**Kick-off: micro linear actuator range, 12 V**

Our dealers sell to people who build locks, vents, camera rigs, models and small robots. They keep asking for a small electric pusher that needs no drive electronics: connect two wires, swap them to reverse. We want a range with strokes of 10, 21, 30, 50, 75 and 100 mm, selling about 5,000 of each a year.

**It must:**
- push and pull 60 N steadily, and run at 4.6 mm/s unloaded
- run from 12 V dc and draw no more than 3 W at 60 N, at up to 10% duty
- hold 60 N with the current off
- stop itself at both ends, come back when reversed, and survive being driven against a jam
- accept controllers that brake the motor or chop its current

**Fit.** Customers already own fork brackets with 4 mm clevis pins, made for eyes 6 mm thick. Both ends must fit them, with the pins parallel. Drawn in, the pin distance may be at most the stroke plus 65 mm; shorter sells better, because the small strokes go into cramped locks. Apart from the lead, everything must pass through an opening of 18 x 25 mm. The longest may weigh 110 g. The lead ends in a latching two-pole socket at 2.5 mm pitch.

**Surroundings.** Indoors and dry, but dusty. No IP rating is needed. The customer's linkage takes side loads.

**Cost.** Aim for €15 of parts and labour for the longest. Dealers swap complete units and don't repair them.

**Making it.** We have CNC lathes and mills, presses, a moulding room and an assembly line. Regular suppliers do sheet metal, gears, sintered parts, castings in zinc and aluminium, extrusions, cold-formed parts, plating, springs, circuit boards and small motors.

## Design

**What 60 N and a jam mean**

The steady load is 60 N, both ways. The harder case is a jam, or an end switch that fails: the motor then pushes until something cuts it off. I size the load path for that stall force, taken below as 350 N. Side load belongs to the linkage, so the guide only has to keep the rod straight and stop it turning.

**Motor in line, not alongside**

A motor beside the tube would shorten the unit. But a 10 mm motor and a 12 mm tube, with 1.9 mm of case over the tube and 1.3 mm over the motor, make 25.2 mm before any wall between them, which misses the 25 mm opening. It also needs another pair of gears. So motor, screw and rod share one axis, which also runs through both pins. The case is 16 x 22 mm and the end cap 14 x 18 mm.

In line, length is what I spend. From the rear pin forward: 6 mm to the case, 2.5 mm for wall and motor tags, 24 mm of gear motor, 5.4 mm to the bearing's front, and 18.1 mm for stops, guide, cap and eye. That is the stroke plus 56 mm.

**A screw that holds by itself**

Holding without current means a self-locking screw or a brake, and there is no room or money for a brake. A rolled 4 mm thread with 0.9 mm lead has a pitch diameter of 3.4 mm, so its lead angle is atan(0.9 / (π x 3.4)) = 4.8°. Greased, with friction of 0.10 to 0.15 on 60° flanks, the friction angle is 6.6 to 9.8°, so it locks. A 2 mm lead would be faster, but at 10.6° it would run back.

At 60 N the screw needs 60 N x 1.7 mm x tan(11.4 to 14.6°) = 0.021 to 0.027 N m. A bought N20 motor with 100:1 gearing gives 0.032 N m steadily. Half the ratio would give about half the torque, which is too little. Allowing 0.8 V for losses, the motor gets 11.2 V and turns at 308 rpm: 308 x 0.9 / 60 = 4.6 mm/s.

Blocked, it gives about 0.11 N m, or 250 to 320 N at the rod; I take 350 N. The longest screw, pushing at full stroke, is a column of about 105 mm with a core of about 2.9 mm. Pinned at both ends it buckles at about π² x 193,000 x 3.5 / 105² = 600 N, which is enough.

**Keeping thrust out of the gearbox**

The small gearbox can't be trusted with 350 N along its shaft. The screw has a D socket that slides on the shaft, so the gearbox passes torque only. One 5 x 10 x 4 mm thrust ball bearing, good for 830 N static, works both ways: the screw's head and a clip face its two ends, and so do two shoulders in the case. A second bearing would cost length and money.

**A case that opens along the axis**

A one-piece case would need a threaded ring to trap the bearing. Two shells that meet in the middle plane close over it, and the whole drive is laid in from the side. The rear lug is split the same way, 3 mm in each shell.

The shells are die-cast aluminium A380. Zinc would cast as well, but about 6.5 cm³ of case would gain some 26 g and take the longest to about 121 g. All six strokes share the same shells, so the dies are spread over 30,000 units a year. If the dies cost €30,000, that is €1 a unit in the first year, far below milling two shells from bar. Casting asks for 1.5° draft outside and 3° in the motor bay. Only the dowel holes, bearing seat and screw holes are machined.

**One extrusion does three jobs**

The tube must guide the rod, stop it turning and carry wiring to the far end. A plain round tube does only the first. An extruded 6063 section has a 10 x 9 mm way for the slider and a T-slot below for the switch board. A second T-slot above helps to hold the cap. A steel tube of this section would add 35 g.

The rod is 9 x 1.5 mm stainless tube, since the screw has to run inside it. Screwed to its rear end is a brass nut, and an acetal slider is moulded round the nut. Only tube, rod, screw and board change with the stroke; that sharing serves the cost aim.

With the rod out, cap bore and slider guide it over 11.5 mm. With 0.05 and 0.06 mm of play, the longest rod's eye can move 0.055 / 11.5 x 104.5 = 0.5 mm each way. I could spend the remaining 9 mm of allowed length on a longer guide, but the brief prizes a short unit.

**Stopping at the ends**

Switches that carry the motor current are too big for the slot. I use 0.9 mm high detector switches, rated 50 mA, which only feed the gates of two MOSFETs in the motor leads. The body diodes let the rod run back out of either end. The gates are fed from whichever motor terminal is higher, so a controller may brake or chop. A resettable fuse that holds 0.25 A, which is 3 W at 12 V, cuts off a blocked motor.

The hard stops lie 0.9 mm beyond the switches: 0.5 mm for coasting and 0.4 mm spare. The slider meets the case at one end and the cap at the other.

Apart from the end switches, board parts hang underneath, since the motor lies 0.9 mm above the board. The case is 1 mm deeper there, which leaves 3.3 mm for the 2.9 mm motor socket. No wire crosses a moving joint. The supply lead leaves through a strain relief in the seam, under the lug.

**Putting it together**

1. Tighten nut and eye onto the rod, then mould the slider square to the eye's flats and mill its runner.
2. Pin the cap to the tube.
3. Clip the bearing onto the screw, grease it, run the screw into the nut and add the motor.
4. Lay board, strain relief and drive into the front shell, with epoxy under the motor, and plug the motor in.
5. Slide the tube over rod and board, its end in epoxy.
6. Close the back shell on two dowels with four M2 screws, and seal the seam.

The bonded tube and motor rule out repair, which suits dealers who swap units.

**Check against the brief**

- Strokes: met, all six.
- 60 N both ways: met by calculation, 0.027 N m at worst against 0.032.
- Speed: 4.6 mm/s by calculation, with no margin; to be tested. I expect about 3.6 mm/s at 60 N.
- Power: about 0.21 A x 12 V = 2.5 W at 60 N; to be tested, as is heating at 10% duty.
- Holding: met by calculation; to be tested under vibration.
- End stops, braking and chopping: provided for in the circuit, whose small parts have still to be laid out on the board; to be tested.
- Jam: to be tested. The screw and bearing have margin. The gearbox sees over three times its steady torque until the fuse trips. If a switch fails at full stroke, the cap's pins press on its acetal tenons with up to 350 / (2 x 4.1 x 1) = 43 MPa. Acetal yields at about 65 MPa, but only 0.6 mm of it lies behind each pin, and whether that tears out has still to be worked out.
- Pin distance: met, stroke plus 56 mm against 65.
- Opening: met, 16 x 22 mm at the case, the largest section, against 18 x 25 mm.
- Mass: about 95 g for the longest, estimated, against 110 g; met.
- Brackets: the holes, 4 mm in front and 4.1 mm behind, and the 6 mm eyes fit. The pins are parallel, but for about 0.4° of play in the slider. But the rod's eye leaves a fork's ears only 3.4 mm behind the pin's centre, so this is to be tested on customers' brackets. If their ears reach further, the eye must grow longer.
- Connector: met, a latching socket with 2.5 mm pitch.
- Dust: to be tested. The cap's close bore is the only wiper.
- Cost: not costed; parts and labour for the longest must be added up against the €15 before release. Shared pieces, cast shells and the bought gear motor serve it.

The weak spots are the short guide, which makes side load costly (1 N at the longest eye puts about 9 N on the slider), and wear of the nut, whose life is still unproven.

design.py (build123d, millimetres) builds the pieces and their assembly, and ends with product, the parts list, where each made piece names the folder of its shop programs. Its other words: bodies: what moves as one, the first standing still; joins: how the copies of a body hold; joints: a tree, each at 0 in the pose drawn; couples: gears, screws, belts and cables; followers: pushed along until they touch; cables: drawn only; order: each copy with the way it comes from, and how far; show: about six seconds of the product at work; stands: false if it is held, hung or bolted down; mounted: what a wall, door or bench holds; carries: the load of its use; yearly: how many are made in a year; spec: the ratings, loads, sizes and flows of such a product; drives: what moves each axis; tools: tool points with their payload.

FILE: design.py
"""Micro electric linear actuator, 12 V, 60 N: the family of six strokes, stacked on their narrow sides.

An N20 gear motor turns a rolled lead screw in a thrust bearing; a brass nut in a slider pushes the rod along a flat-sided tube.
Along one actuator, x runs from the case's front face toward the rear lug, and heights count from the rod's axis.
"""
import functools
import math

from build123d import *

STROKES = (100, 75, 50, 30, 21, 10)  # from the bottom of the stack up
SETBACKS = (0, 1, 0, 1.5, 1, 0)
PIN_HOLE = 4  # for an ISO 2341 clevis pin of 4 mm, at both ends
PIN_CHAMFER = 0.5
EDGE_BREAK, LEAD_IN, FUNNEL_R = 0.2, 0.3, 0.2

# Case: two die-cast aluminium shells that meet in the middle plane
CASE_L, CASE_W = 40, 16
CASE_TOP, CASE_BELLY = 10.5, 11.5  # above and below the axis; the nose is CASE_TOP both ways
BELLY_FROM, BELLY_RAMP = 8.7, 2
CASE_H = CASE_TOP + CASE_BELLY
CASE_CORNER, CASE_EDGE, RAMP_BLEND, SEAM = 0.8, 0.4, 1.5, 0.15
OUTER_DRAFT, INNER_DRAFT = 1.5, 3
LUG_X, LUG_END, LUG_H, LUG_W, LUG_R, LUG_EDGE = 46, 50, 9, 6, 3, 0.3
FLOOR_DEPTH, WALL = 6.7, 1.5
BAY_CORNER, FLOOR_BLEND = 0.8, 0.5
BAY_TOP, BAY_BOTTOM, BAY_END = CASE_TOP - WALL, WALL - CASE_BELLY, CASE_L - WALL
TUBE_IN, TUBE_END_PLAY, BOND_LINE = 6.8, 0.3, 0.1  # the tube's end is bedded in epoxy between the shells
TUBE_SEAT_L, STOP_DRAFT = TUBE_IN + TUBE_END_PLAY, 1  # the seat's end is the slider's inner hard stop
PEG_X, PEG_D, PEG_H = 3.5, 2.4, 1  # the back shell's peg stands in the tube's hole
SHOULDER_BORE, SEAT_STOCK = 8, 0.4  # leaves a shoulder before and behind the bearing
BOSS_W = 5
SCREW_HOLES = ((11, 7.5), (35.5, 7.5), (11, -8.6), (25, -8.6))
MOTOR_STOP_FROM = 3  # height at which the rear stop bears on the motor's back
PAD_PLACES, PAD_L, PAD_H = (14.1, 22, 34), 1.6, 7  # pads that cradle the gear motor
MOTOR_PLAY = 0.2  # its can is bonded into the cradle while its shaft centres it on the screw's hub
DOWELS, DOWEL_D, DOWEL_L = ((15.5, 7.5), (31, 7.5)), 2, 6  # ISO 2338 2 x 6, pressed into the front shell; their holes are the seat's datum
DOWEL_PLAY, DOWEL_END_PLAY, DOWEL_DRILL, DOWEL_DRILLED = 0.02, 0.4, 1.9, 4
SCREW_D, SCREW_L, SCREW_PITCH, SCREW_HEAD, SCREW_KEY = 2, 12, 0.4, 4.5, 1.3  # ISO 10642 M2 x 12, from the back with thread locker
SCREW_CLEAR, TAP_DRILL, TAP_DEPTH, DRILL_DEPTH = 2.2, 1.6, 5, 5.8

# Guide tube: an extrusion with a T-slot for the board above and below
TUBE_D, TUBE_W, TUBE_EDGE = 16, 12, 0.4
WAY_W, WAY_H, WAY_R = 10, 9, 1  # the slider's way, broached to size
SLOT_MOUTH, SLOT_W, SLOT_FROM, SLOT_FLOOR, SLOT_R = 4.2, 5.3, 5.7, 6.7, 0.2
PEG_HOLE = 2.5

# End cap, which is the rod's front bearing and outer hard stop; its face stands CAP_AHEAD + stroke before the case
CAP_D, CAP_W, CAP_L, CAP_AHEAD, CAP_EDGE = 18, 14, 5, 5.5, 0.5
CAP_WALL, SKIRT_PLAY, CAP_BORE, CAP_DRAFT = 1.1, 0.2, 9.05, 0.5  # the bore is reamed
JAW_L, JAW_GAP, TENON_PLAY = 2.3, 4, 0.1  # two jaws centre it in the way and carry the bore on; each has a tenon in a slot
CAP_PIN_D, CAP_PIN_L, CAP_PIN_BACK, CAP_PIN_APART, CAP_PIN_SUNK = 1, 12, 1.2, 11.2, 0.1  # from the back, through skirt, tube and tenon
TUBE_AHEAD = CAP_AHEAD - CAP_WALL

# Push rod and eye; the eye's hole stands EYE_AHEAD + stroke before the case
ROD_D, EYE_AHEAD, EYE_W = 9, 10, 6
EYE_L, EYE_NOSE, EYE_COLLAR, EYE_CROWN = 8.3, 4.3, 0.6, 0.8  # its nose is domed by EYE_CROWN
ROD_BORE, ROD_THREAD, ROD_PITCH = 6, 7, 0.75  # tube 9 x 1.5, M7 x 0.75 in both ends
ROD_TAPPED, ROD_DRILLED, ROD_TAP_DRILL = 7.5, 9.5, ROD_THREAD - ROD_PITCH
SPIGOT_L, RELIEF_L, RELIEF_D, SPIGOT_CHAMFER = 6, 1.2, 5.9, 0.5  # threaded spigots of eye and nut
EYE_BORE, EYE_BORE_L = 4.5, 5  # room for the screw's tip
ROD_AHEAD = EYE_AHEAD + EYE_NOSE - EYE_L

# Drive nut and slider, with the rod drawn in; the end switches open at 0 and at the full stroke
COAST, STOP_SPARE = 0.5, 0.4  # the unloaded rod's run past a switch, and what is then left to the hard stop
OVERRUN = COAST + STOP_SPARE
SLIDER_FRONT, SLIDER_REAR = OVERRUN + JAW_L - TUBE_AHEAD, TUBE_SEAT_L - OVERRUN
RUNNER_PLAY, BODY_PLAY, SLIDER_DRAFT = 0.06, 0.3, 0.5  # only the milled runner behind the finger bears in the way
FINGER_X, FINGER_L, FINGER_W, FINGER_DOWN = 2.55, 0.8, 2, 5.6  # works the end switches, which stand clear of the cap's tenon and of the bearing
NUT_BARREL, NUT_COLLAR, NUT_COLLAR_L = 7.2, 8.8, 0.6  # the knurled barrel fills the slider from end to end
NUT_NECK, NUT_NECK_FROM, NUT_NECK_L = 6.2, 3.6, 1.2
NUT_BORE, NUT_BORE_L = 5.5, 2.5  # room for the screw's hub
SLIDER_L, RUNNER_L = SLIDER_REAR - SLIDER_FRONT, SLIDER_REAR - FINGER_X - FINGER_L
NUT_L = SLIDER_L + NUT_COLLAR_L + SPIGOT_L
ROD_X = SLIDER_FRONT - NUT_COLLAR_L

# Thrust ball bearing F5-10M. It works both ways: hub and case each have a shoulder at both its faces, with a little end play.
# Pushing, the load runs clip, front washer, balls, rear washer, rear shoulder; pulling, head, rear washer, balls, front washer, front shoulder.
BEARING_BORE, BEARING_D, BEARING_W, BEARING_X = 5, 10, 4, 12.1  # x of its rear face
WASHER_T, WASHER_RELIEF, CAGE_T, CAGE_D = 1.2, 0.2, 1, 9.4
SEAT_D, SEAT_W = BEARING_D + 0.1, BEARING_W + 0.1
CLIP_GROOVE, CLIP_D, CLIP_T, CLIP_MOUTH = 3.2, 7, 0.6, 2.7  # DIN 6799 3.2

# Lead screw, rolled with a coarse 60 degree thread, with a headed hub; its lengths count from under the head
LEAD_D, LEAD, LEAD_AHEAD = 4, 0.9, 3.8  # its tip stands LEAD_AHEAD + stroke before the case
SHANK_D = 3.4  # the thread's pitch diameter
HEAD_D, HEAD_L, RECESS_D, RECESS_L = 6.6, 1.1, 4.3, 0.8  # the recess clears the gearbox's boss
JOURNAL_D, HUB_PLAY, GROOVE_W, CLIP_LAND = BEARING_BORE - 0.05, 0.05, CLIP_T + 0.05, 1.2
NECK_CONE, PLAIN_L, TIP_CHAMFER = 0.6, 1, 0.5
D_PLAY, D_DEPTH = 0.06, 3.2  # the D hole for the gearbox shaft
D_MOUTH = 3.2  # through the head the hole is round, and clears the shaft where its flat ends
HUB_X, GROOVE_TO = BEARING_X + HUB_PLAY, HUB_PLAY + BEARING_W + CLIP_T
HUB_L = GROOVE_TO + CLIP_LAND
THREAD_FROM = HUB_L + NECK_CONE + PLAIN_L

# N20 gear motor, ordered with its D shaft cut short, and with plugged leads on tags that are bent flat and sleeved
MOTOR_X = 13.5  # gearbox face
MOTOR_W, MOTOR_H, GEARBOX_L, CAN_L = 12, 10, 9, 15
FRONT_PLATE, REAR_PLATE, MOTOR_BOSS_D, MOTOR_BOSS_H = 1.5, 1, 4, 0.8
SHAFT_D, SHAFT_FLAT, SHAFT_L, SHAFT_INSIDE = 3, 2.5, 4.2, 4.5
TAG_APART, TAG_W, TAG_H, MOTOR_WIRE = 9.4, 1.8, 0.8, 0.6
MOTOR_BACK = MOTOR_X + GEARBOX_L + CAN_L
MOTOR_STOP_X = MOTOR_BACK + MOTOR_PLAY

# Switch board and end switches
BOARD_W, BOARD_T, BOARD_PLAY, BOARD_CORNER, BOARD_TIP = 5, 0.8, 0.1, 0.5, 0.8  # its tip is pointed to find the tube's slot
PADDLE_W, BOARD_END = 12, 36.5  # two paddles under the motor; bulkhead and lower screw boss hold the first lengthwise
NECK_FROM, NECK_TO = SCREW_HOLES[-1][0] - BOSS_W / 2, SCREW_HOLES[-1][0] + BOSS_W / 2 + BOARD_PLAY
PASSAGE_W, PASSAGE_H = BOARD_W + 0.4, 1.1  # the board's way through the case
SWITCH_L, SWITCH_W, SWITCH_H = 3, 3.5, 0.9
PLUNGER_W, PLUNGER_H, PLUNGER_OUT = 1.2, 0.6, 1.6
PRETRAVEL, PLUNGER_TRAVEL = 0.3, 1.5  # until the switch opens, and in all
PLUNGER_NECK, PLUNGER_HEAD = 0.3, 0.6
IN_SWITCH_X = FINGER_X + FINGER_L + PLUNGER_OUT - PRETRAVEL
OUT_SWITCH_X = FINGER_X - PLUNGER_OUT + PRETRAVEL  # less the stroke

# The motor's connector JST SH, two poles, under the board and open toward the back shell
JACK_X, JACK_Y, JACK_W, JACK_DEPTH, JACK_H, JACK_PITCH = 30.5, 1.8, 4, 4.25, 2.9, 1  # the middle of its mouth
JACK_ROOM, JACK_FLOOR, PLUG_OUT, PLUG_GRIP = (3, 2.4, 2), 0.4, 2, 0.04  # the plug holds by friction

# Supply lead: two cores soldered under the board, a strain relief in the seam under the lug, and a latching socket JST SM
CORE_D, CORE_APART, CORE_PAD_X, CORE_BEND = 1, 1.2, 34.9, 4
GROMMET_Z, GROMMET_W, GROMMET_H, FLANGE, FLANGE_T = -7.9, 3.2, 2.2, 0.6, 0.9
GROMMET_X, GROMMET_NECK = CASE_L, 1.3
SOCKET_L, SOCKET_W, SOCKET_H, SOCKET_PITCH = 16, 7, 5, 2.5
SOCKET_X, SOCKET_Y, SOCKET_STEP = 42, 14, (1, 8)

ON_BASE = Align.CENTER, Align.CENTER, Align.MIN
UNDER_BASE = Align.CENTER, Align.CENTER, Align.MAX


def flatted(d, across):
    """A round with two flats, which face along X."""
    with BuildSketch() as outline:
        Circle(d / 2)
        Rectangle(across, d + 1, mode=Mode.INTERSECT)
    return outline.sketch


def half_section(*points):
    """The section of a round piece from (radius, z) points, to be revolved about Z."""
    with BuildSketch(Plane.XZ) as section:
        with BuildLine():
            Polyline(*points, close=True)
        make_face()
    return section.sketch


def spigot_outline(shoulder, way):
    """(radius, z) of an M7 spigot with its relief, from a shoulder outward."""
    r = ROD_THREAD / 2
    steps = ((RELIEF_D / 2, 0), (RELIEF_D / 2, RELIEF_L), (r, RELIEF_L), (r, SPIGOT_L - SPIGOT_CHAMFER), (r - SPIGOT_CHAMFER, SPIGOT_L))
    return [(radius, shoulder + way * z) for radius, z in steps]


def drill_point(d, angle=118):
    return d / 2 / math.tan(math.radians(angle / 2))


def funnel(w, h, r=FUNNEL_R):
    """The room of the lead-in to an opening w x h, from z = 0 inward."""
    with BuildPart() as room:
        with BuildSketch():
            RectangleRounded(w + 2 * LEAD_IN, h + 2 * LEAD_IN, r + LEAD_IN)
        extrude(amount=LEAD_IN, taper=45)
    return room.part


@functools.cache
def shell_skin():
    """The outside of half the case. X runs along it, Y up, and Z out of the parting."""
    with BuildPart() as skin:
        with BuildSketch() as side:
            with BuildLine():
                Polyline((0, -CASE_TOP), (BELLY_FROM, -CASE_TOP), (BELLY_FROM + BELLY_RAMP, -CASE_BELLY), (CASE_L, -CASE_BELLY), (CASE_L, CASE_TOP), (0, CASE_TOP), close=True)
            make_face()
            fillet(side.vertices().filter_by_position(Axis.X, 1, CASE_L - 1), RAMP_BLEND)
            fillet(side.vertices().group_by(Axis.X)[0] + side.vertices().group_by(Axis.X)[-1], CASE_CORNER)
        extrude(amount=CASE_W / 2, taper=OUTER_DRAFT)
        fillet(skin.faces().sort_by(Axis.Z)[-1].edges(), CASE_EDGE)
        with BuildPart() as lug:
            with BuildSketch() as ear:
                with Locations((LUG_END, 0)):
                    Rectangle(LUG_END - BAY_END, LUG_H, align=(Align.MAX, Align.CENTER))
                fillet(ear.vertices().group_by(Axis.X)[-1], LUG_R)
            extrude(amount=LUG_W / 2, taper=OUTER_DRAFT)
            fillet(lug.faces().sort_by(Axis.Z)[-1].edges(), LUG_EDGE)
        chamfer(skin.faces().sort_by(Axis.Z)[0].edges(), SEAM)
    return skin.part


@functools.cache
def motor_bay():
    """The room for gear motor and wiring, between the screw bosses that cradle the motor."""
    with BuildPart() as bay:
        with BuildSketch(Plane.XY.offset(FLOOR_DEPTH)) as floor:
            with Locations((MOTOR_X, BAY_BOTTOM)):
                Rectangle(BAY_END - MOTOR_X, BAY_TOP - BAY_BOTTOM, align=Align.MIN)
            for x, z in (*SCREW_HOLES, *DOWELS):
                with Locations((x, math.copysign(MOTOR_H, z))):
                    Rectangle(BOSS_W, MOTOR_H - MOTOR_PLAY, mode=Mode.SUBTRACT)
            with Locations((MOTOR_STOP_X, MOTOR_STOP_FROM)):
                Rectangle(CASE_L - MOTOR_STOP_X, CASE_TOP, align=Align.MIN, mode=Mode.SUBTRACT)
            fillet([v for v in floor.vertices() if v.X > MOTOR_X + 0.01 and (v.X < MOTOR_BACK or v.Y < 0)], BAY_CORNER)
        extrude(amount=-FLOOR_DEPTH, taper=-INNER_DRAFT)
        fillet(bay.edges().group_by(Axis.Z)[-1], FLOOR_BLEND)
        with Locations(*[(x, 0, (MOTOR_W + MOTOR_PLAY) / 2) for x in PAD_PLACES]):
            Box(PAD_L, PAD_H, FLOOR_DEPTH, align=ON_BASE, mode=Mode.SUBTRACT)
    return bay.part


@functools.cache
def tube_seat():
    """The room for the tube's end and its epoxy, with a lead-in."""
    def outline(x, more):
        return Plane((x, 0, 0), x_dir=(0, 0, 1), z_dir=(1, 0, 0)) * flatted(TUBE_D + 2 * more, TUBE_W + 2 * more)

    depth = TUBE_W / 2 + BOND_LINE
    with BuildPart() as seat:
        extrude(outline(0, BOND_LINE), TUBE_SEAT_L + 1)
        with BuildSketch(Plane.XY.offset(depth)):
            Rectangle(2 * TUBE_SEAT_L, CASE_H)
        extrude(amount=-depth, taper=-STOP_DRAFT, mode=Mode.INTERSECT)
        extrude(outline(-LEAD_IN, BOND_LINE + 2 * LEAD_IN), 2 * LEAD_IN, taper=45)
    return seat.part


def bearing_seat(stock=0):
    with BuildPart() as seat:
        with BuildSketch(Plane.YZ.offset(BEARING_X - stock)):
            Circle(SEAT_D / 2 - stock)
        extrude(amount=2 * stock - SEAT_W)
    return seat.part


@functools.cache
def shell_casting():
    """What both shells have in common as they leave the die."""
    front, under_board = TUBE_SEAT_L - 1, -SLOT_FLOOR - BOARD_PLAY
    with BuildPart() as shell:
        add(shell_skin())
        add(motor_bay(), mode=Mode.SUBTRACT)
        add(tube_seat(), mode=Mode.SUBTRACT)
        with BuildSketch(Plane.YZ.offset(front)):
            Circle(SHOULDER_BORE / 2)
        extrude(amount=MOTOR_X - front, mode=Mode.SUBTRACT)
        add(bearing_seat(SEAT_STOCK), mode=Mode.SUBTRACT)
        with Locations((front, under_board, 0)):  # the board's slot through the bulkhead, open to the bearing as far as the rear shoulder
            Box(MOTOR_X - front, PASSAGE_H, PASSAGE_W / 2, align=Align.MIN, mode=Mode.SUBTRACT)
            Box(BEARING_X - SEAT_STOCK - front, -under_board, PASSAGE_W / 2, align=Align.MIN, mode=Mode.SUBTRACT)
        with Locations((NECK_FROM - 1, under_board, 0)):  # and through the lower screw boss
            Box(BOSS_W + 2, 2 * PASSAGE_H, PASSAGE_W / 2, align=Align.MIN, mode=Mode.SUBTRACT)
        with Locations((CASE_L, GROMMET_Z, 0)):  # notch for the strain relief
            Box(2 * WALL, GROMMET_H, GROMMET_W, mode=Mode.SUBTRACT)
        add(pin_hole(), mode=Mode.SUBTRACT)
    return shell.part


def pin_hole():
    """The room of half the lug's hole, with its chamfer and the seam."""
    r, top = PIN_HOLE / 2 + 0.05, LUG_W / 2
    with BuildPart() as hole:
        revolve(half_section((0, 0), (r + SEAM, 0), (r, SEAM), (r, top - PIN_CHAMFER), (r + PIN_CHAMFER, top), (0, top)), Axis.Z)
    return hole.part.moved(Location((LUG_X, 0, 0)))


@functools.cache
def back_casting():
    with BuildPart() as shell:
        add(shell_casting())
        with Locations((PEG_X, 0, TUBE_W / 2 + BOND_LINE)):
            Cone(PEG_D / 2 - 0.1, PEG_D / 2, PEG_H, align=UNDER_BASE)
        mirror(about=Plane.XY, mode=Mode.REPLACE)
    return shell.part


def blind_hole(d, depth, drill, drilled, chamfer=0):
    """The room of a hole that is drilled, and then tapped or reamed to d."""
    mouth = [(d / 2 + chamfer, 0), (d / 2, chamfer)] if chamfer else [(d / 2, 0)]
    with BuildPart() as hole:
        revolve(half_section((0, 0), *mouth, (d / 2, depth), (drill / 2, depth), (drill / 2, drilled), (0, drilled + drill_point(drill))), Axis.Z)
    return hole.part


def dowel_hole(side):
    """Diameter and depth as reamed: tight in the front shell (side 1), a slip fit in the back one."""
    return (DOWEL_D, DOWEL_L / 2) if side > 0 else (DOWEL_D + DOWEL_PLAY, DOWEL_L / 2 + DOWEL_END_PLAY)


def machined_shell(casting, side):
    """A casting with its dowel holes, its bearing seat and the seat's lead-in."""
    inward = (0 if side > 0 else 180, 0, 0)
    with BuildPart() as shell:
        add(casting)
        add(bearing_seat(), mode=Mode.SUBTRACT)
        with Locations(Location((BEARING_X - SEAT_W / 2, 0, 0), inward)):
            add(funnel(SEAT_W, SEAT_D), mode=Mode.SUBTRACT)
        with Locations(*[Location((x, z, 0), inward) for x, z in DOWELS]):
            add(blind_hole(*dowel_hole(side), DOWEL_DRILL, DOWEL_DRILLED, LEAD_IN), mode=Mode.SUBTRACT)
    return shell.part


def make_front_shell():
    with BuildPart() as shell:
        add(machined_shell(shell_casting(), 1))
        with Locations(*SCREW_HOLES):
            add(blind_hole(SCREW_D, TAP_DEPTH, TAP_DRILL, DRILL_DEPTH), mode=Mode.SUBTRACT)
    return shell.part


def make_back_shell():
    with BuildPart() as shell:
        add(machined_shell(back_casting(), -1))
        with Locations(*[Location((x, z, -CASE_W / 2), (180, 0, 0)) for x, z in SCREW_HOLES]):
            CounterSinkHole(SCREW_CLEAR / 2, SCREW_HEAD / 2, depth=CASE_W / 2, counter_sink_angle=90)
    return shell.part


# The pieces on the rod's axis are drawn with Z toward the eye, Y up, and -X toward the back shell.
@functools.cache
def tube_section(stock=0):
    """As finished, or with stock for the broach in the way."""
    with BuildSketch() as room:
        RectangleRounded(WAY_W - 2 * stock, WAY_H - 2 * stock, WAY_R)
        Rectangle(SLOT_MOUTH, SLOT_FROM + SLOT_FLOOR)
        with GridLocations(0, SLOT_FROM + SLOT_FLOOR, 1, 2):
            Rectangle(SLOT_W, SLOT_FLOOR - SLOT_FROM)
        fillet(room.vertices().filter_by(lambda v: abs(v.X) < SLOT_W / 2 + SLOT_R), SLOT_R)
    with BuildSketch() as section:
        add(flatted(TUBE_D, TUBE_W))
        fillet(section.vertices(), TUBE_EDGE)
        add(room.sketch, mode=Mode.SUBTRACT)
    return section.sketch


def tube_length(stroke):
    return TUBE_IN + stroke + TUBE_AHEAD


def cap_pin_places(z):
    """Where the cap's two pins go in, at the cap's back flat; Z points along them."""
    return [Location((-CAP_W / 2, way * CAP_PIN_APART / 2, z), (0, 90, 0)) for way in (1, -1)]


def make_guide_tube(stroke):
    with BuildPart() as tube:
        extrude(tube_section(), tube_length(stroke))
        add(funnel(WAY_W, WAY_H, WAY_R), mode=Mode.SUBTRACT)
        with Locations((0, -(SLOT_FROM + SLOT_FLOOR) / 2, 0)):
            add(funnel(SLOT_W, SLOT_FLOOR - SLOT_FROM), mode=Mode.SUBTRACT)
        with Locations(Location((0, 0, TUBE_IN - PEG_X), (0, 90, 0))):
            Cylinder(PEG_HOLE / 2, TUBE_W, align=UNDER_BASE, mode=Mode.SUBTRACT)
        with Locations(*cap_pin_places(tube_length(stroke) - CAP_PIN_BACK)):
            Cylinder(CAP_PIN_D / 2, CAP_W, align=ON_BASE, mode=Mode.SUBTRACT)
    return tube.part


def cap_skin():
    with BuildPart() as skin:
        extrude(flatted(CAP_D, CAP_W), CAP_L, taper=CAP_DRAFT)
        fillet(skin.edges().filter_by_position(Axis.Z, 1, CAP_L + 1), CAP_EDGE)
    return skin.part


def cap_moulding(bore):
    floor = CAP_L - CAP_WALL
    with BuildPart() as cap:
        add(cap_skin())
        extrude(flatted(TUBE_D + SKIRT_PLAY, TUBE_W + SKIRT_PLAY), floor, mode=Mode.SUBTRACT)
        chamfer(cap.faces().sort_by(Axis.Z)[0].inner_wires()[0].edges(), LEAD_IN)
        with BuildSketch(Plane.XY.offset(floor)):
            RectangleRounded(WAY_W, WAY_H, WAY_R)
            RectangleRounded(SLOT_MOUTH - TENON_PLAY, 2 * SLOT_FLOOR - TENON_PLAY, SLOT_R)
            Rectangle(WAY_W, JAW_GAP, mode=Mode.SUBTRACT)
        extrude(amount=-JAW_L)
        revolve(half_section((0, 0), (bore / 2, 0), (bore / 2, CAP_L - EDGE_BREAK - (CAP_BORE - bore) / 2), (CAP_BORE / 2 + EDGE_BREAK, CAP_L), (0, CAP_L)), Axis.Z, mode=Mode.SUBTRACT)
    return cap.part


def make_end_cap():
    with BuildPart() as cap:
        add(cap_moulding(CAP_BORE))
        with Locations(*cap_pin_places(CAP_L - CAP_WALL - CAP_PIN_BACK)):
            Cylinder(CAP_PIN_D / 2, (CAP_W + SLOT_W) / 2, align=ON_BASE, mode=Mode.SUBTRACT)
    return cap.part


def pin(d, length):
    with BuildPart() as body:
        Cylinder(d / 2, length, align=ON_BASE)
        chamfer(body.edges().filter_by(GeomType.CIRCLE), d / 10)
    return body.part


def make_cap_pin():
    return pin(CAP_PIN_D, CAP_PIN_L)


def make_case_dowel():
    return pin(DOWEL_D, DOWEL_L)


def rod_length(stroke):
    return ROD_X + stroke + ROD_AHEAD


def rod_threads(stroke):
    """From and to of the rod's threads; the shortest rod is tapped right through."""
    length = rod_length(stroke)
    return [(0, ROD_TAPPED), (length - ROD_TAPPED, length)] if length > 2 * ROD_TAPPED else [(0, length)]


def make_push_rod(stroke):
    with BuildPart() as rod:
        Cylinder(ROD_D / 2, rod_length(stroke), align=ON_BASE)
        chamfer(rod.edges().filter_by(GeomType.CIRCLE), EDGE_BREAK / 2)
        Hole(ROD_BORE / 2)
        for end, way in ((0, 0), (rod_length(stroke), 180)):
            with Locations(Location((0, 0, end), (way, 0, 0))):
                Cylinder(ROD_TAP_DRILL / 2, ROD_DRILLED, align=ON_BASE, mode=Mode.SUBTRACT)
                Cone(ROD_THREAD / 2 + LEAD_IN, ROD_THREAD / 2, LEAD_IN, align=ON_BASE, mode=Mode.SUBTRACT)
        for start, end in rod_threads(stroke):
            with Locations((0, 0, start)):
                Cylinder(ROD_THREAD / 2, end - start, align=ON_BASE, mode=Mode.SUBTRACT)
    return rod.part


def make_rod_eye():
    """Eye and nut are tightened onto the rod's ends to 1.5 N m, with thread locker; the slider is then moulded square to the eye's flats."""
    r, floor = ROD_D / 2, EYE_BORE_L - SPIGOT_L
    with BuildPart() as eye:
        with BuildSketch(Plane.XZ):
            with BuildLine():
                TangentArc((0, EYE_L), (r, EYE_L - EYE_CROWN), tangent=(1, 0))
                Polyline((r, EYE_L - EYE_CROWN), (r, 0), *spigot_outline(0, -1), (EYE_BORE / 2 + LEAD_IN, -SPIGOT_L), (EYE_BORE / 2, LEAD_IN - SPIGOT_L),
                         (EYE_BORE / 2, floor), (0, floor + drill_point(EYE_BORE, 140)), (0, EYE_L))
            make_face()
        revolve(axis=Axis.Z)
        with Locations(*[(way * (EYE_W + ROD_D) / 2, 0, EYE_COLLAR) for way in (1, -1)]):
            Box(ROD_D, ROD_D, EYE_L, align=ON_BASE, mode=Mode.SUBTRACT)
        with Locations(*[Location((way * EYE_W / 2, 0, EYE_L - EYE_NOSE), (0, way * 90, 0)) for way in (1, -1)]):
            CounterSinkHole(PIN_HOLE / 2, PIN_HOLE / 2 + PIN_CHAMFER, counter_sink_angle=90)
    return eye.part


def nut_barrel():
    """(radius, z) of the part of the nut that the slider is moulded round."""
    r, neck, neck_to = NUT_BARREL / 2, NUT_NECK / 2, NUT_NECK_FROM + NUT_NECK_L
    return [(r, 0), (r, NUT_NECK_FROM), (neck, NUT_NECK_FROM), (neck, neck_to), (r, neck_to), (r, SLIDER_L)]


def make_drive_nut():
    r, bore, collar, shoulder = LEAD_D / 2, NUT_BORE / 2, NUT_COLLAR / 2, SLIDER_L + NUT_COLLAR_L
    with BuildPart() as nut:
        revolve(half_section((r, NUT_BORE_L + drill_point(NUT_BORE - LEAD_D)), (bore, NUT_BORE_L), (bore, 0), *nut_barrel(),
                             (collar, SLIDER_L), (collar, shoulder), *spigot_outline(shoulder, 1), (r, NUT_L)), Axis.Z)
    return nut.part


def slider_section(play, draft):
    """With that play in the way, and that draft on its sides from the parting y = 0."""
    with BuildSketch() as section:
        Trapezoid(WAY_W - play, (WAY_H - play) / 2, 90 - draft, align=(Align.CENTER, Align.MIN))
        fillet(section.vertices().group_by(Axis.Y)[-1], WAY_R)
        mirror(about=Plane.XZ)
    return section.sketch


def slider_skin(play, draft):
    """The slider's outside, with that play and draft at its runner; z = 0 is its rear face."""
    with BuildPart() as skin:
        extrude(slider_section(play, draft), RUNNER_L, dir=(0, 0, 1))
        extrude(Plane.XY.offset(RUNNER_L) * slider_section(BODY_PLAY, SLIDER_DRAFT), SLIDER_L - RUNNER_L, dir=(0, 0, 1))
        chamfer(skin.edges().group_by(Axis.Z)[-1], EDGE_BREAK)
        with Locations((0, -FINGER_DOWN, RUNNER_L)):
            Box(FINGER_W, FINGER_DOWN, FINGER_L, align=(Align.CENTER, Align.MIN, Align.MIN))
    return skin.part


def make_slider():
    with BuildPart() as slider:
        add(slider_skin(RUNNER_PLAY, 0))
        revolve(half_section((0, 0), *nut_barrel(), (0, SLIDER_L)), Axis.Z, mode=Mode.SUBTRACT)
    return slider.part


def screw_length(stroke):
    """From under the head to the tip."""
    return HUB_X + stroke + LEAD_AHEAD


def d_section():
    """The D of the gearbox shaft, with its play."""
    with BuildSketch() as hole:
        Circle((SHAFT_D + D_PLAY) / 2)
        with Locations((0, SHAFT_FLAT - (SHAFT_D - D_PLAY) / 2)):
            Rectangle(SHAFT_D + 1, SHAFT_D, align=(Align.CENTER, Align.MIN), mode=Mode.SUBTRACT)
    return hole.sketch


def screw_head():
    """(radius, z) of the head with the D hole's mouth and the recess, from the axis outward."""
    floor = RECESS_L - HEAD_L
    return [(0, 0), (D_MOUTH / 2, 0), (D_MOUTH / 2 + LEAD_IN, floor), (RECESS_D / 2, floor), (RECESS_D / 2 + LEAD_IN, -HEAD_L), (HEAD_D / 2, -HEAD_L)]


def make_lead_screw(stroke):
    tip, r, journal, groove = screw_length(stroke), LEAD_D / 2, JOURNAL_D / 2, CLIP_GROOVE / 2
    section = half_section(*screw_head(), (HEAD_D / 2, 0), (journal, 0), (journal, GROOVE_TO - GROOVE_W), (groove, GROOVE_TO - GROOVE_W), (groove, GROOVE_TO),
                           (journal, GROOVE_TO), (journal, HUB_L), (SHANK_D / 2, HUB_L + NECK_CONE), (SHANK_D / 2, THREAD_FROM),
                           (r, THREAD_FROM), (r, tip - TIP_CHAMFER), (r - TIP_CHAMFER, tip), (0, tip))
    with BuildPart() as screw:
        revolve(section, Axis.Z)
        extrude(Plane.XY.offset(-HEAD_L) * d_section(), HEAD_L + D_DEPTH, mode=Mode.SUBTRACT)
    return screw.part


def make_bearing_front():
    """The shaft washer; z = 0 is the bearing's rear face."""
    with BuildPart() as washer:
        with BuildSketch(Plane.XY.offset(BEARING_W)):
            Circle((BEARING_D - WASHER_RELIEF) / 2)
            Circle(BEARING_BORE / 2, mode=Mode.SUBTRACT)
        extrude(amount=-WASHER_T)
    return washer.part


def make_bearing_rear():
    """The housing washer with cage and balls; the balls are drawn as one ring."""
    r, bore, cage, track = BEARING_D / 2, (BEARING_BORE + WASHER_RELIEF) / 2, CAGE_D / 2, (BEARING_BORE + BEARING_D) / 4
    with BuildPart() as washer:
        for inner, outer, start, length in ((bore, r, 0, WASHER_T), (track - CAGE_T / 2, track + CAGE_T / 2, WASHER_T, BEARING_W - 2 * WASHER_T), (bore, cage, (BEARING_W - CAGE_T) / 2, CAGE_T)):
            with BuildSketch(Plane.XY.offset(start)):
                Circle(outer)
                Circle(inner, mode=Mode.SUBTRACT)
            extrude(amount=length)
    return washer.part


def make_bearing_clip():
    with BuildPart() as clip:
        with BuildSketch():
            Circle(CLIP_D / 2)
            Circle(CLIP_GROOVE / 2, mode=Mode.SUBTRACT)
            Rectangle(CLIP_MOUTH, CLIP_D, align=(Align.CENTER, Align.MIN), mode=Mode.SUBTRACT)
        extrude(amount=CLIP_T)
    return clip.part


def make_gear_motor():
    back = MOTOR_X - MOTOR_BACK
    with BuildPart() as motor:
        Box(MOTOR_W, MOTOR_H, FRONT_PLATE, align=UNDER_BASE)
        with Locations((0, 0, -GEARBOX_L)):
            Box(MOTOR_W, MOTOR_H, REAR_PLATE, align=ON_BASE)
        with Locations(*[(way * (MOTOR_W / 2 - 1.1), way * (1.1 - MOTOR_H / 2), 0) for way in (1, -1)]):
            Cylinder(1, GEARBOX_L, align=UNDER_BASE)  # posts between the plates
        with Locations((-1.8, -1.8, -GEARBOX_L)):
            Cylinder(2.9, 4, align=ON_BASE)  # the first gears
        Cylinder(MOTOR_BOSS_D / 2, MOTOR_BOSS_H, align=ON_BASE)
        Cylinder(SHAFT_D / 2 + 0.03, 2 * FRONT_PLATE, mode=Mode.SUBTRACT)
        with BuildSketch(Plane.XY.offset(-GEARBOX_L)):
            add(flatted(MOTOR_W, MOTOR_H), rotation=90)
        extrude(amount=-CAN_L)
        with Locations((0, 0, back)):
            Cylinder(2.5, 1, align=UNDER_BASE)  # rear bearing
            with GridLocations(TAG_APART, 0, 2, 1):
                Box(TAG_W, TAG_W, TAG_H, align=UNDER_BASE)  # sleeved tags
    return motor.part


def make_motor_shaft():
    with BuildPart() as shaft:
        with BuildSketch(Plane.XY.offset(-SHAFT_INSIDE)):  # the last gear
            Circle(3.3)
            with PolarLocations(3.5, 22):
                Rectangle(0.9, 0.5)
        extrude(amount=SHAFT_INSIDE - FRONT_PLATE - 0.2)
        with Locations((0, 0, -SHAFT_INSIDE)):
            Cylinder(SHAFT_D / 2, SHAFT_INSIDE + SHAFT_L, align=ON_BASE)
        chamfer(shaft.edges().group_by(Axis.Z)[-1], LEAD_IN)
        with Locations((0, SHAFT_FLAT - SHAFT_D / 2, MOTOR_BOSS_H + 0.2)):
            Box(SHAFT_D, SHAFT_D, SHAFT_L, align=(Align.CENTER, Align.MIN, Align.MIN), mode=Mode.SUBTRACT)
    return shaft.part


def board_shape(stroke):
    """A strip for the tube, and two paddles with a neck between them."""
    tip = OUT_SWITCH_X - SWITCH_L - stroke
    side = [(tip, BOARD_W - 2 * BOARD_TIP), (tip + BOARD_TIP, BOARD_W), (MOTOR_X, BOARD_W), (MOTOR_X, PADDLE_W), (NECK_FROM, PADDLE_W),
            (NECK_FROM, BOARD_W), (NECK_TO, BOARD_W), (NECK_TO, PADDLE_W), (BOARD_END, PADDLE_W)]
    with BuildSketch() as shape:
        with BuildLine():
            Polyline(*[(x, -w / 2) for x, w in side], *[(x, w / 2) for x, w in side[::-1]], close=True)
        make_face()
        fillet(shape.vertices(), BOARD_CORNER)
    return shape.sketch


def make_switch_board(stroke):
    with BuildPart() as board:
        extrude(board_shape(stroke), BOARD_T, dir=(0, 0, 1))
    return board.part


def plunger_outline(play, travel):
    """The plunger from above, at rest and pointing to +X; with play and travel, the room for it."""
    with BuildSketch(Plane.XY.offset((SWITCH_H - PLUNGER_H - play) / 2)) as outline:
        with Locations((-PLUNGER_NECK, 0)):
            Rectangle(PLUNGER_NECK + PLUNGER_OUT, PLUNGER_W + play, align=(Align.MIN, Align.CENTER))
            Rectangle(PLUNGER_HEAD + travel, PLUNGER_W + 2 * PLUNGER_NECK + play, align=(Align.MAX, Align.CENTER))
    return outline.sketch


def make_end_switch():
    with BuildPart() as switch:
        Box(SWITCH_L, SWITCH_W, SWITCH_H, align=(Align.MAX, Align.CENTER, Align.MIN))
        with Locations((-SWITCH_L / 2, 0, 0)):
            Box(1.2, SWITCH_W + 0.2, 0.1, align=ON_BASE)  # solder legs
        extrude(plunger_outline(0.1, PLUNGER_TRAVEL), PLUNGER_H + 0.1, mode=Mode.SUBTRACT)
    return switch.part


def make_switch_plunger():
    with BuildPart() as plunger:
        extrude(plunger_outline(0, 0), PLUNGER_H)
    return plunger.part


def make_case_screw():
    r, head = SCREW_D / 2, SCREW_HEAD / 2
    with BuildPart() as screw:
        revolve(half_section((0, 0), (head, 0), (r, r - head), (r, 0.2 - SCREW_L), (r - 0.2, -SCREW_L), (0, -SCREW_L)), Axis.Z)
        with BuildSketch():
            RegularPolygon(SCREW_KEY / 2, 6, major_radius=False)
        extrude(amount=-0.9, mode=Mode.SUBTRACT)
    return screw.part


def make_motor_socket():
    """It stands on z = 0, with its mouth at x = 0, open toward +X."""
    behind = Align.MAX, Align.CENTER, Align.MIN
    with BuildPart() as socket:
        Box(JACK_DEPTH, JACK_W, JACK_H, align=behind)
        with Locations((0, 0, JACK_FLOOR)):
            Box(*JACK_ROOM, align=behind, mode=Mode.SUBTRACT)
        with Locations((0, 0, 2 * JACK_FLOOR)):
            Box(JACK_ROOM[0], 3.2, 0.7, align=behind, mode=Mode.SUBTRACT)  # keyways
        with GridLocations(0, JACK_PITCH, 1, 2):
            with Locations((-JACK_DEPTH, 0, 0)):
                Box(0.7, 0.2, 0.3, align=behind)  # solder tails
    return socket.part


def make_motor_plug():
    """As it sits in the socket."""
    behind = Align.MAX, Align.CENTER, Align.MIN
    with BuildPart() as plug:
        with Locations((0, 0, JACK_FLOOR)):
            Box(JACK_ROOM[0], JACK_ROOM[1] + PLUG_GRIP, JACK_ROOM[2], align=behind)
        with Locations((0, 0, 2 * JACK_FLOOR + 0.05)):
            Box(JACK_ROOM[0], 3.1, 0.6, align=behind)  # keys
        with Locations((PLUG_OUT, 0, 0.1)):
            Box(PLUG_OUT, JACK_W, JACK_H - 0.1, align=behind)  # grip
    return plug.part


def make_strain_relief():
    """Moulded onto the two cores, which run along Z; z = 0 is the case's rear face."""
    with BuildPart() as relief:
        Box(GROMMET_W, GROMMET_H, GROMMET_NECK, align=ON_BASE)
        for z in (-FLANGE_T, GROMMET_NECK):
            with BuildSketch(Plane.XY.offset(z)):
                RectangleRounded(GROMMET_W + 2 * FLANGE, GROMMET_H + 2 * FLANGE, FLANGE)
            extrude(amount=FLANGE_T)
        with GridLocations(CORE_APART, 0, 2, 1):
            Hole(CORE_D / 2)
    return relief.part


def make_supply_socket():
    """It lies on z = 0; the cores enter at x = 0, and its mouth is toward -X."""
    ahead = Align.MIN, Align.CENTER, Align.CENTER
    with BuildPart() as socket:
        with Locations((-SOCKET_L, 0, SOCKET_H / 2)):
            Box(SOCKET_L, SOCKET_W, SOCKET_H, align=ahead)
            Box(SOCKET_L / 2, SOCKET_W - 1.4, SOCKET_H - 1.4, align=ahead, mode=Mode.SUBTRACT)
            with GridLocations(0, SOCKET_PITCH, 1, 2):
                with Locations((3, 0, 0)):
                    Box(SOCKET_L / 2, 0.6, 0.6, align=ahead)  # pins
        with Locations((3 - SOCKET_L, 0, SOCKET_H)):
            Box(2, 2.5, 1, align=ON_BASE)  # catch for the plug's latch
    return socket.part


def spot(stroke, x=0, y=0, z=0):
    """Where a point of the actuator of that stroke lies in the stack."""
    level = STROKES.index(stroke)
    return [x + SETBACKS[level], y, z + CASE_BELLY + level * CASE_H]


def on_axis(stroke, x):
    return Plane(spot(stroke, x), x_dir=(0, -1, 0), z_dir=(-1, 0, 0)).location


def at_parting(stroke):
    return Location(spot(stroke), (90, 0, 0))


def in_slot(stroke):
    return Location(spot(stroke, z=-SLOT_FLOOR))


def switch_places(stroke):
    """The switch that ends the way in, and the one that ends the way out."""
    top = BOARD_T - SLOT_FLOOR
    return Location(spot(stroke, IN_SWITCH_X, 0, top), (0, 0, 180)), Location(spot(stroke, OUT_SWITCH_X - stroke, 0, top))


def motor_jack(stroke):
    return Plane(spot(stroke, JACK_X, JACK_Y, -SLOT_FLOOR), x_dir=(0, 1, 0), z_dir=(0, 0, -1)).location


def on_floor(stroke):
    """Where the supply socket of that actuator lies."""
    level = STROKES.index(stroke)
    return SOCKET_X + level * SOCKET_STEP[0], SOCKET_Y + level * SOCKET_STEP[1], 0


def cap_pins(stroke):
    return [on_axis(stroke, CAP_PIN_BACK - TUBE_AHEAD - stroke) * place * Pos(0, 0, CAP_PIN_SUNK) for place in cap_pin_places(0)]

if __name__ == "__main__":
    front_shell, back_shell, end_cap, rod_eye = make_front_shell(), make_back_shell(), make_end_cap(), make_rod_eye()
    drive_nut, slider, gear_motor, motor_shaft = make_drive_nut(), make_slider(), make_gear_motor(), make_motor_shaft()
    bearing_front, bearing_rear, bearing_clip = make_bearing_front(), make_bearing_rear(), make_bearing_clip()
    end_switch, plunger, motor_socket, motor_plug = make_end_switch(), make_switch_plunger(), make_motor_socket(), make_motor_plug()
    case_screw, case_dowel, cap_pin = make_case_screw(), make_case_dowel(), make_cap_pin()
    strain_relief, supply_socket = make_strain_relief(), make_supply_socket()
    assembly = Compound(children=[
        *[at_parting(s) * front_shell for s in STROKES],  # Front shell
        *[at_parting(s) * back_shell for s in STROKES],  # Back shell
        *[Location(spot(s, x, CASE_W / 2, z), (-90, 0, 0)) * case_screw for s in STROKES for x, z in SCREW_HOLES],  # Case screw
        *[Location(spot(s, x, DOWEL_L / 2, z), (90, 0, 0)) * case_dowel for s in STROKES for x, z in DOWELS],  # Case dowel
        *[on_axis(s, MOTOR_X) * gear_motor for s in STROKES],  # Gear motor
        *[on_axis(s, MOTOR_X) * motor_shaft for s in STROKES],  # Motor shaft
        *[on_axis(s, BEARING_X) * bearing_rear for s in STROKES],  # Bearing rear washer
        *[on_axis(s, BEARING_X) * bearing_front for s in STROKES],  # Bearing front washer
        *[on_axis(s, BEARING_X - BEARING_W) * bearing_clip for s in STROKES],  # Bearing clip
        *[on_axis(s, SLIDER_REAR) * drive_nut for s in STROKES],  # Drive nut
        *[on_axis(s, SLIDER_REAR) * slider for s in STROKES],  # Slider
        *[on_axis(s, -ROD_AHEAD - s) * rod_eye for s in STROKES],  # Rod eye
        *[on_axis(s, CAP_L - CAP_AHEAD - s) * end_cap for s in STROKES],  # End cap
        *[place * cap_pin for s in STROKES for place in cap_pins(s)],  # Cap pin
        *[place * end_switch for s in STROKES for place in switch_places(s)],  # End switch
        *[place * Pos(-pressed, 0, 0) * plunger for s in STROKES for place, pressed in zip(switch_places(s), (PRETRAVEL, 0))],  # Switch plunger
        *[motor_jack(s) * motor_socket for s in STROKES],  # Motor socket
        *[motor_jack(s) * motor_plug for s in STROKES],  # Motor plug
        *[on_axis(s, GROMMET_X) * Pos(0, GROMMET_Z, 0) * strain_relief for s in STROKES],  # Strain relief
        *[Location(on_floor(s)) * supply_socket for s in STROKES],  # Supply socket
        on_axis(100, TUBE_IN) * make_guide_tube(100),  # Guide tube 100-1
        on_axis(75, TUBE_IN) * make_guide_tube(75),  # Guide tube 75-1
        on_axis(50, TUBE_IN) * make_guide_tube(50),  # Guide tube 50-1
        on_axis(30, TUBE_IN) * make_guide_tube(30),  # Guide tube 30-1
        on_axis(21, TUBE_IN) * make_guide_tube(21),  # Guide tube 21-1
        on_axis(10, TUBE_IN) * make_guide_tube(10),  # Guide tube 10-1
        on_axis(100, ROD_X) * make_push_rod(100),  # Push rod 100-1
        on_axis(75, ROD_X) * make_push_rod(75),  # Push rod 75-1
        on_axis(50, ROD_X) * make_push_rod(50),  # Push rod 50-1
        on_axis(30, ROD_X) * make_push_rod(30),  # Push rod 30-1
        on_axis(21, ROD_X) * make_push_rod(21),  # Push rod 21-1
        on_axis(10, ROD_X) * make_push_rod(10),  # Push rod 10-1
        on_axis(100, HUB_X) * make_lead_screw(100),  # Lead screw 100-1
        on_axis(75, HUB_X) * make_lead_screw(75),  # Lead screw 75-1
        on_axis(50, HUB_X) * make_lead_screw(50),  # Lead screw 50-1
        on_axis(30, HUB_X) * make_lead_screw(30),  # Lead screw 30-1
        on_axis(21, HUB_X) * make_lead_screw(21),  # Lead screw 21-1
        on_axis(10, HUB_X) * make_lead_screw(10),  # Lead screw 10-1
        in_slot(100) * make_switch_board(100),  # Switch board 100-1
        in_slot(75) * make_switch_board(75),  # Switch board 75-1
        in_slot(50) * make_switch_board(50),  # Switch board 50-1
        in_slot(30) * make_switch_board(30),  # Switch board 30-1
        in_slot(21) * make_switch_board(21),  # Switch board 21-1
        in_slot(10) * make_switch_board(10),  # Switch board 10-1
    ])

# The motor gets 11.2 V: 308 rpm on a lead of 0.9 is 4.6 mm/s unloaded, 3.6 at 60 N. This is the family's slow, self-locking gearing.
# The lead angle is 4.8 degrees. With lithium grease NLGI 2 with MoS2 the thread's friction is 0.10 to 0.15, so 60 N take 0.021 to 0.027 N m of the steady 0.032,
# and a short push of 150 N takes 0.05 to 0.07. Blocked, the motor gives 0.11 N m at 0.66 A, between PEAK_N and STALL_N at the rod,
# until the resettable fuse trips; bearing (830 N static) and clip (650 N) bear that.
RATED_N, PEAK_N, STALL_N, SPEED = 60, 240, 350, 4.6
GEAR_MOTOR = "micro metal gear motor N20 high-power, 12 V, 100:1, 330 rpm, 0.032 N m steady, 0.13 N m and 0.75 A at standstill, 4.2 mm D shaft length, with leads"
BEARING = "miniature thrust ball bearing F5-10M, 5 x 10 x 4, grooved, 830 N static"
SWITCH = "miniature detector switch 3.5 x 3 x 0.9, side plunger with 1.5 travel, normally closed, 12 V 50 mA"
OUT, IN, UP, DOWN, BACK, FRONT = [-1, 0, 0], [1, 0, 0], [0, 0, 1], [0, 0, -1], [0, 1, 0], [0, -1, 0]


def thread(male, d, pitch, start, end, x=0, y=0):
    return {"male": male, "d": d, "pitch": pitch, "from": [x, y, start], "to": [x, y, end]}


def copies(stroke):
    """The names of one actuator's copies, by piece."""
    n = STROKES.index(stroke) + 1
    shared = ("Front shell", "Back shell", "Gear motor", "Motor shaft", "Bearing rear washer", "Bearing front washer", "Bearing clip", "Drive nut", "Slider",
              "Rod eye", "End cap", "Motor socket", "Motor plug", "Strain relief", "Supply socket")
    several = {"Case screw": len(SCREW_HOLES), "Case dowel": len(DOWELS), "Cap pin": 2}
    return {**{name: f"{name}-{n}" for name in shared},
            **{name: f"{name} {stroke}-1" for name in ("Guide tube", "Push rod", "Lead screw", "Switch board")},
            **{f"{name}s": [f"{name}-{count * (n - 1) + k + 1}" for k in range(count)] for name, count in several.items()},
            "In switch": f"End switch-{2 * n - 1}", "Out switch": f"End switch-{2 * n}",
            "In plunger": f"Switch plunger-{2 * n - 1}", "Out plunger": f"Switch plunger-{2 * n}"}


def wire(d, colour, way):
    return {"d": d, "finish": f"{colour} plastic", "through": [["frame", list(at), heading] for at, heading in way]}


def motor_wire(s, side, colour):
    """From the plug, in a slack loop round the board's end, up to one of the motor's tags."""
    bend, x, y, z = 3 * MOTOR_WIRE + 0.2, JACK_X + side * JACK_PITCH / 2, JACK_Y + PLUG_OUT, -SLOT_FLOOR - JACK_H / 2
    behind, tag, low = MOTOR_BACK + TAG_H / 2, side * TAG_APART / 2, z + (side - 1) * MOTOR_WIRE * 2 / 3
    way = [((x, y, z), BACK), ((x + bend, y + bend, low), IN), ((behind - bend, TAG_APART / 2 + side * MOTOR_WIRE, low), IN),
           ((behind, TAG_APART / 2 + side * MOTOR_WIRE, low + bend), UP)]
    if side < 0:
        way += [((behind, 0, -2 * bend), FRONT), ((behind, tag + bend, -2 * bend), FRONT), ((behind, tag, -bend), UP)]
    return wire(MOTOR_WIRE, colour, [(spot(s, *at), heading) for at, heading in (*way, ((behind, tag, -TAG_W / 2), UP))])


def supply_core(s, side, colour):
    """From its pad through the strain relief, and down behind the stack to the socket."""
    y, outside = side * CORE_APART / 2, GROMMET_X + FLANGE_T
    way = [((CORE_PAD_X, y, -SLOT_FLOOR - CORE_D / 2), IN), ((GROMMET_X - GROMMET_NECK - FLANGE_T, y, GROMMET_Z), IN), ((outside, y, GROMMET_Z), IN),
           ((outside + CORE_BEND - y, CORE_BEND, GROMMET_Z), BACK)]
    way = [(spot(s, *at), heading) for at, heading in way]
    x, row, _ = on_floor(s)
    pole = row - side * SOCKET_PITCH / 2
    if s != STROKES[0]:
        way += [((x + CORE_BEND - y, row, way[-1][0][2] - 2 * CORE_BEND), DOWN), ((x + CORE_BEND, pole, SOCKET_H / 2 + CORE_BEND), DOWN)]
    return wire(CORE_D, colour, [*way, ((x, pole, SOCKET_H / 2), OUT)])


def steps(s, c):
    """One actuator, built in its front shell and then laid on the stack."""
    rod = [{"put": [c["Drive nut"]]},
           {"put": [c["Push rod"]], "from": OUT, "travel": 10},
           {"put": [c["Rod eye"]], "from": OUT, "travel": 10},
           {"put": [c["Slider"]], "from": IN, "travel": 12}]  # it is moulded round the nut
    guide = [{"put": [c["Guide tube"]]},
             {"put": [c["End cap"]], "from": OUT, "travel": 8},
             {"put": c["Cap pins"], "from": BACK, "travel": 15}]
    board = [{"put": [c["Switch board"]]},
             {"put": [c["In switch"], c["In plunger"]], "from": UP, "travel": 5},
             {"put": [c["Out switch"], c["Out plunger"]], "from": UP, "travel": 5},
             {"put": [c["Motor socket"]], "from": DOWN, "travel": 5}]
    drive = [{"put": [c["Lead screw"]]},
             {"put": [c["Bearing rear washer"], c["Bearing front washer"]], "from": OUT, "travel": s + 20},
             {"put": [c["Bearing clip"]], "from": DOWN, "travel": 8},
             {"put": [f"@rod {s}"], "from": OUT, "travel": s + 15},  # thread, bearing and runner are greased first
             {"put": [c["Gear motor"], c["Motor shaft"]], "from": IN, "travel": 30}]
    actuator = [{"put": [c["Front shell"]]},
                {"put": c["Case dowels"], "from": BACK, "travel": 8},
                {"put": [f"@board {s}"], "from": BACK, "travel": 15},
                {"put": [c["Strain relief"]], "from": BACK, "travel": 8},
                {"put": [f"@drive {s}"], "from": BACK, "travel": 15},
                {"put": [c["Motor plug"]], "from": BACK, "travel": 8},
                {"put": [f"@guide {s}"], "from": OUT, "travel": s + 25},  # over rod and board, which the shell now holds
                {"put": [c["Back shell"]], "from": BACK, "travel": 15},
                {"put": c["Case screws"], "from": BACK, "travel": 15}]
    groups = {"rod": rod, "guide": guide, "board": board, "drive": drive, "actuator": actuator}
    return [*({"group": f"{name} {s}", "steps": group} for name, group in groups.items()),
            {"put": [f"@actuator {s}"], "from": UP, "travel": 25}, {"put": [c["Supply socket"]], "from": UP, "travel": 10}]


UNITS = [(s, copies(s)) for s in STROKES]
product = {
    "name": "Micro electric linear actuator, 12 V, 60 N, in six strokes",
    "yearly": 5000,  # of each stroke
    "pieces": {
        "Front shell": {"folder": "front_shell", "material": "aluminium A380", "finish": "#aeb2b4 satin metal"},
        "Back shell": {"folder": "back_shell", "material": "aluminium A380", "finish": "#aeb2b4 satin metal"},
        "End cap": {"folder": "end_cap", "material": "acetal (POM)", "finish": "black plastic"},
        "Rod eye": {"folder": "rod_eye", "material": "stainless steel 303", "finish": "stainless steel",
                    "threads": [thread(True, ROD_THREAD, ROD_PITCH, -RELIEF_L, -SPIGOT_L)]},
        "Drive nut": {"folder": "drive_nut", "material": "brass C360", "finish": "brass",
                      "threads": [thread(False, LEAD_D, LEAD, NUT_BORE_L, NUT_L), thread(True, ROD_THREAD, ROD_PITCH, NUT_L - SPIGOT_L + RELIEF_L, NUT_L)]},
        "Slider": {"folder": "slider", "material": "acetal (POM)", "finish": "white plastic"},
        **{f"Guide tube {s}": {"folder": f"guide_tube_{s}", "material": "aluminium 6063-T6", "finish": "aluminium"} for s in STROKES},
        **{f"Push rod {s}": {"folder": f"push_rod_{s}", "material": "stainless steel 304", "finish": "stainless steel",
                             "threads": [thread(False, ROD_THREAD, ROD_PITCH, *span) for span in rod_threads(s)]} for s in STROKES},
        **{f"Lead screw {s}": {"folder": f"lead_screw_{s}", "material": "stainless steel 304", "finish": "stainless steel",
                               "threads": [thread(True, LEAD_D, LEAD, THREAD_FROM, screw_length(s))]} for s in STROKES},
        **{f"Switch board {s}": {"folder": f"switch_board_{s}", "material": "FR4", "finish": "green plastic"} for s in STROKES},
        "Gear motor": {"bought": GEAR_MOTOR, "material": "steel", "finish": "zinc steel", "grams": 8.5},
        "Motor shaft": {"bought": GEAR_MOTOR, "material": "steel", "finish": "steel", "grams": 1.2},
        "Bearing rear washer": {"bought": BEARING, "material": "steel", "finish": "steel", "grams": 0.8},
        "Bearing front washer": {"bought": BEARING, "material": "steel", "finish": "steel", "grams": 0.5},
        "Bearing clip": {"bought": f"DIN6799 {CLIP_GROOVE}", "finish": "blackened steel"},
        "End switch": {"bought": SWITCH, "material": "pbt", "finish": "black plastic", "grams": 0.03},
        "Switch plunger": {"bought": SWITCH, "material": "pbt", "finish": "red plastic", "grams": 0.01},
        "Case screw": {"bought": f"ISO10642 M{SCREW_D}x{SCREW_L}", "finish": "stainless steel"},
        "Case dowel": {"bought": f"ISO2338 {DOWEL_D}x{DOWEL_L}", "finish": "steel"},
        "Cap pin": {"bought": f"spring pin ISO 8752 {CAP_PIN_D} x {CAP_PIN_L}, 0.7 kN", "material": "spring steel", "finish": "blackened steel", "grams": 0.05},
        "Motor socket": {"bought": "socket JST SH SM02B-SRSS-TB, two poles, keyed, 50 V 1 A", "material": "nylon", "finish": "white plastic", "grams": 0.06},
        "Motor plug": {"bought": "plug JST SH SHR-02V-S-B, two poles, keyed, 50 V 1 A", "material": "nylon", "finish": "white plastic", "grams": 0.04},
        "Strain relief": {"bought": "strain relief grommet, moulded on a lead of 2 x 26 AWG", "material": "PVC", "finish": "black rubber", "grams": 0.05},
        "Supply socket": {"bought": "cable socket JST SM, two poles, keyed and latched, 3 A", "material": "nylon", "finish": "black plastic", "grams": 0.6},
    },
    "bodies": {"frame": [c["Front shell"] for s, c in UNITS],
               **{f"rod {s}": [c["Push rod"], c["Rod eye"], c["Drive nut"], c["Slider"]] for s, c in UNITS},
               **{f"screw {s}": [c["Lead screw"], c["Bearing front washer"], c["Bearing clip"], c["Motor shaft"]] for s, c in UNITS},
               **{f"in plunger {s}": [c["In plunger"]] for s, c in UNITS},
               **{f"out plunger {s}": [c["Out plunger"]] for s, c in UNITS}},
    "joins": [*([c[a], c[b], how] for s, c in UNITS for a, b, how in (
        ("Slider", "Drive nut", "overmould"), ("Guide tube", "Front shell", "glue"), ("Guide tube", "Back shell", "glue"),
        ("Gear motor", "Front shell", "glue"), ("Gear motor", "Back shell", "glue"), ("Motor plug", "Motor socket", "press"),
        ("In switch", "Switch board", "solder"), ("Out switch", "Switch board", "solder"), ("Motor socket", "Switch board", "solder"))),
        *([name, c[held_in], "press"] for s, c in UNITS for pins, held_in in (("Cap pins", "Guide tube"), ("Case dowels", "Front shell")) for name in c[pins])],
    "joints": [joint for s in STROKES for joint in (
        {"name": f"stroke {s}", "type": "slide", "on": "frame", "moves": f"rod {s}", "at": spot(s, -s), "axis": OUT, "range": [0, s]},
        {"name": f"spindle {s}", "type": "hinge", "on": "frame", "moves": f"screw {s}", "at": spot(s, BEARING_X - BEARING_W / 2), "axis": IN},
        {"name": f"in switch {s}", "type": "slide", "on": "frame", "moves": f"in plunger {s}", "axis": OUT, "range": [PRETRAVEL - PLUNGER_TRAVEL, PRETRAVEL],
         "at": spot(s, IN_SWITCH_X, 0, BOARD_T + SWITCH_H / 2 - SLOT_FLOOR)},
        {"name": f"out switch {s}", "type": "slide", "on": "frame", "moves": f"out plunger {s}", "axis": IN, "range": [-PLUNGER_TRAVEL, 0],
         "at": spot(s, OUT_SWITCH_X - s, 0, BOARD_T + SWITCH_H / 2 - SLOT_FLOOR)})],
    "couples": [{"follows": f"spindle {s}", "drive": f"stroke {s}", "ratio": 360 / LEAD, "between": [c["Lead screw"], c["Drive nut"]]} for s, c in UNITS],
    "followers": [{"joint": f"{end.lower()} switch {s}", "between": [c[f"{end} plunger"], c["Slider"]], "toward": 1} for s, c in UNITS for end in ("In", "Out")],
    "drives": [{"joint": f"stroke {s}", "by": [c["Gear motor"], c["Motor shaft"]], "rated": RATED_N, "peak": PEAK_N, "speed": SPEED} for s, c in UNITS],
    "tools": [{"on": c["Rod eye"], "at": spot(s, -EYE_AHEAD - s), "payload_kg": RATED_N / 10} for s, c in UNITS],
    # Each actuator has one rail: 12 V dc of either polarity from the customer's controller, 0.21 A at 60 N and 0.66 A blocked, on a 3 A socket and 26 AWG cores.
    # Red core, a MOSFET, the 1 A motor plug, motor, a second MOSFET, a resettable fuse and black core are in series; plus on red runs the rod out.
    # The fuse holds 0.25 A, and cuts a blocked motor off within seconds. Each end switch carries only the gate feed of one MOSFET, whose body diode lets
    # the rod leave that end. The gates are fed from whichever motor terminal is higher, so between the ends the controller can brake the motor or chop its current.
    "cables": [lead(s, side, colour) for s in STROKES for lead in (supply_core, motor_wire) for side, colour in ((1, "red"), (-1, "black"))],
    "order": [step for s, c in UNITS for step in steps(s, c)],
    "show": [{"move": {f"stroke {s}": s for s in STROKES}, "seconds": 3.5}, {"move": {f"stroke {s}": 0 for s in STROKES}, "seconds": 3}],
    "stands": False, "mounted": [c[shell] for s, c in UNITS for shell in ("Front shell", "Back shell")],  # each is held only by a pin through its lug
    "carries": [{"on": [c["Rod eye"]], "newtons": RATED_N, "way": IN} for s, c in UNITS],
    "spec": {"volts": 12, "watts": 3 * len(STROKES), "grams": 390,  # the mass is an estimate for the six
             "loads": [{"on": c["Rod eye"], "newtons": STALL_N, "way": way, "at": spot(s, -EYE_AHEAD - s)} for s, c in (UNITS[0], UNITS[-1]) for way in (IN, OUT)]},
}
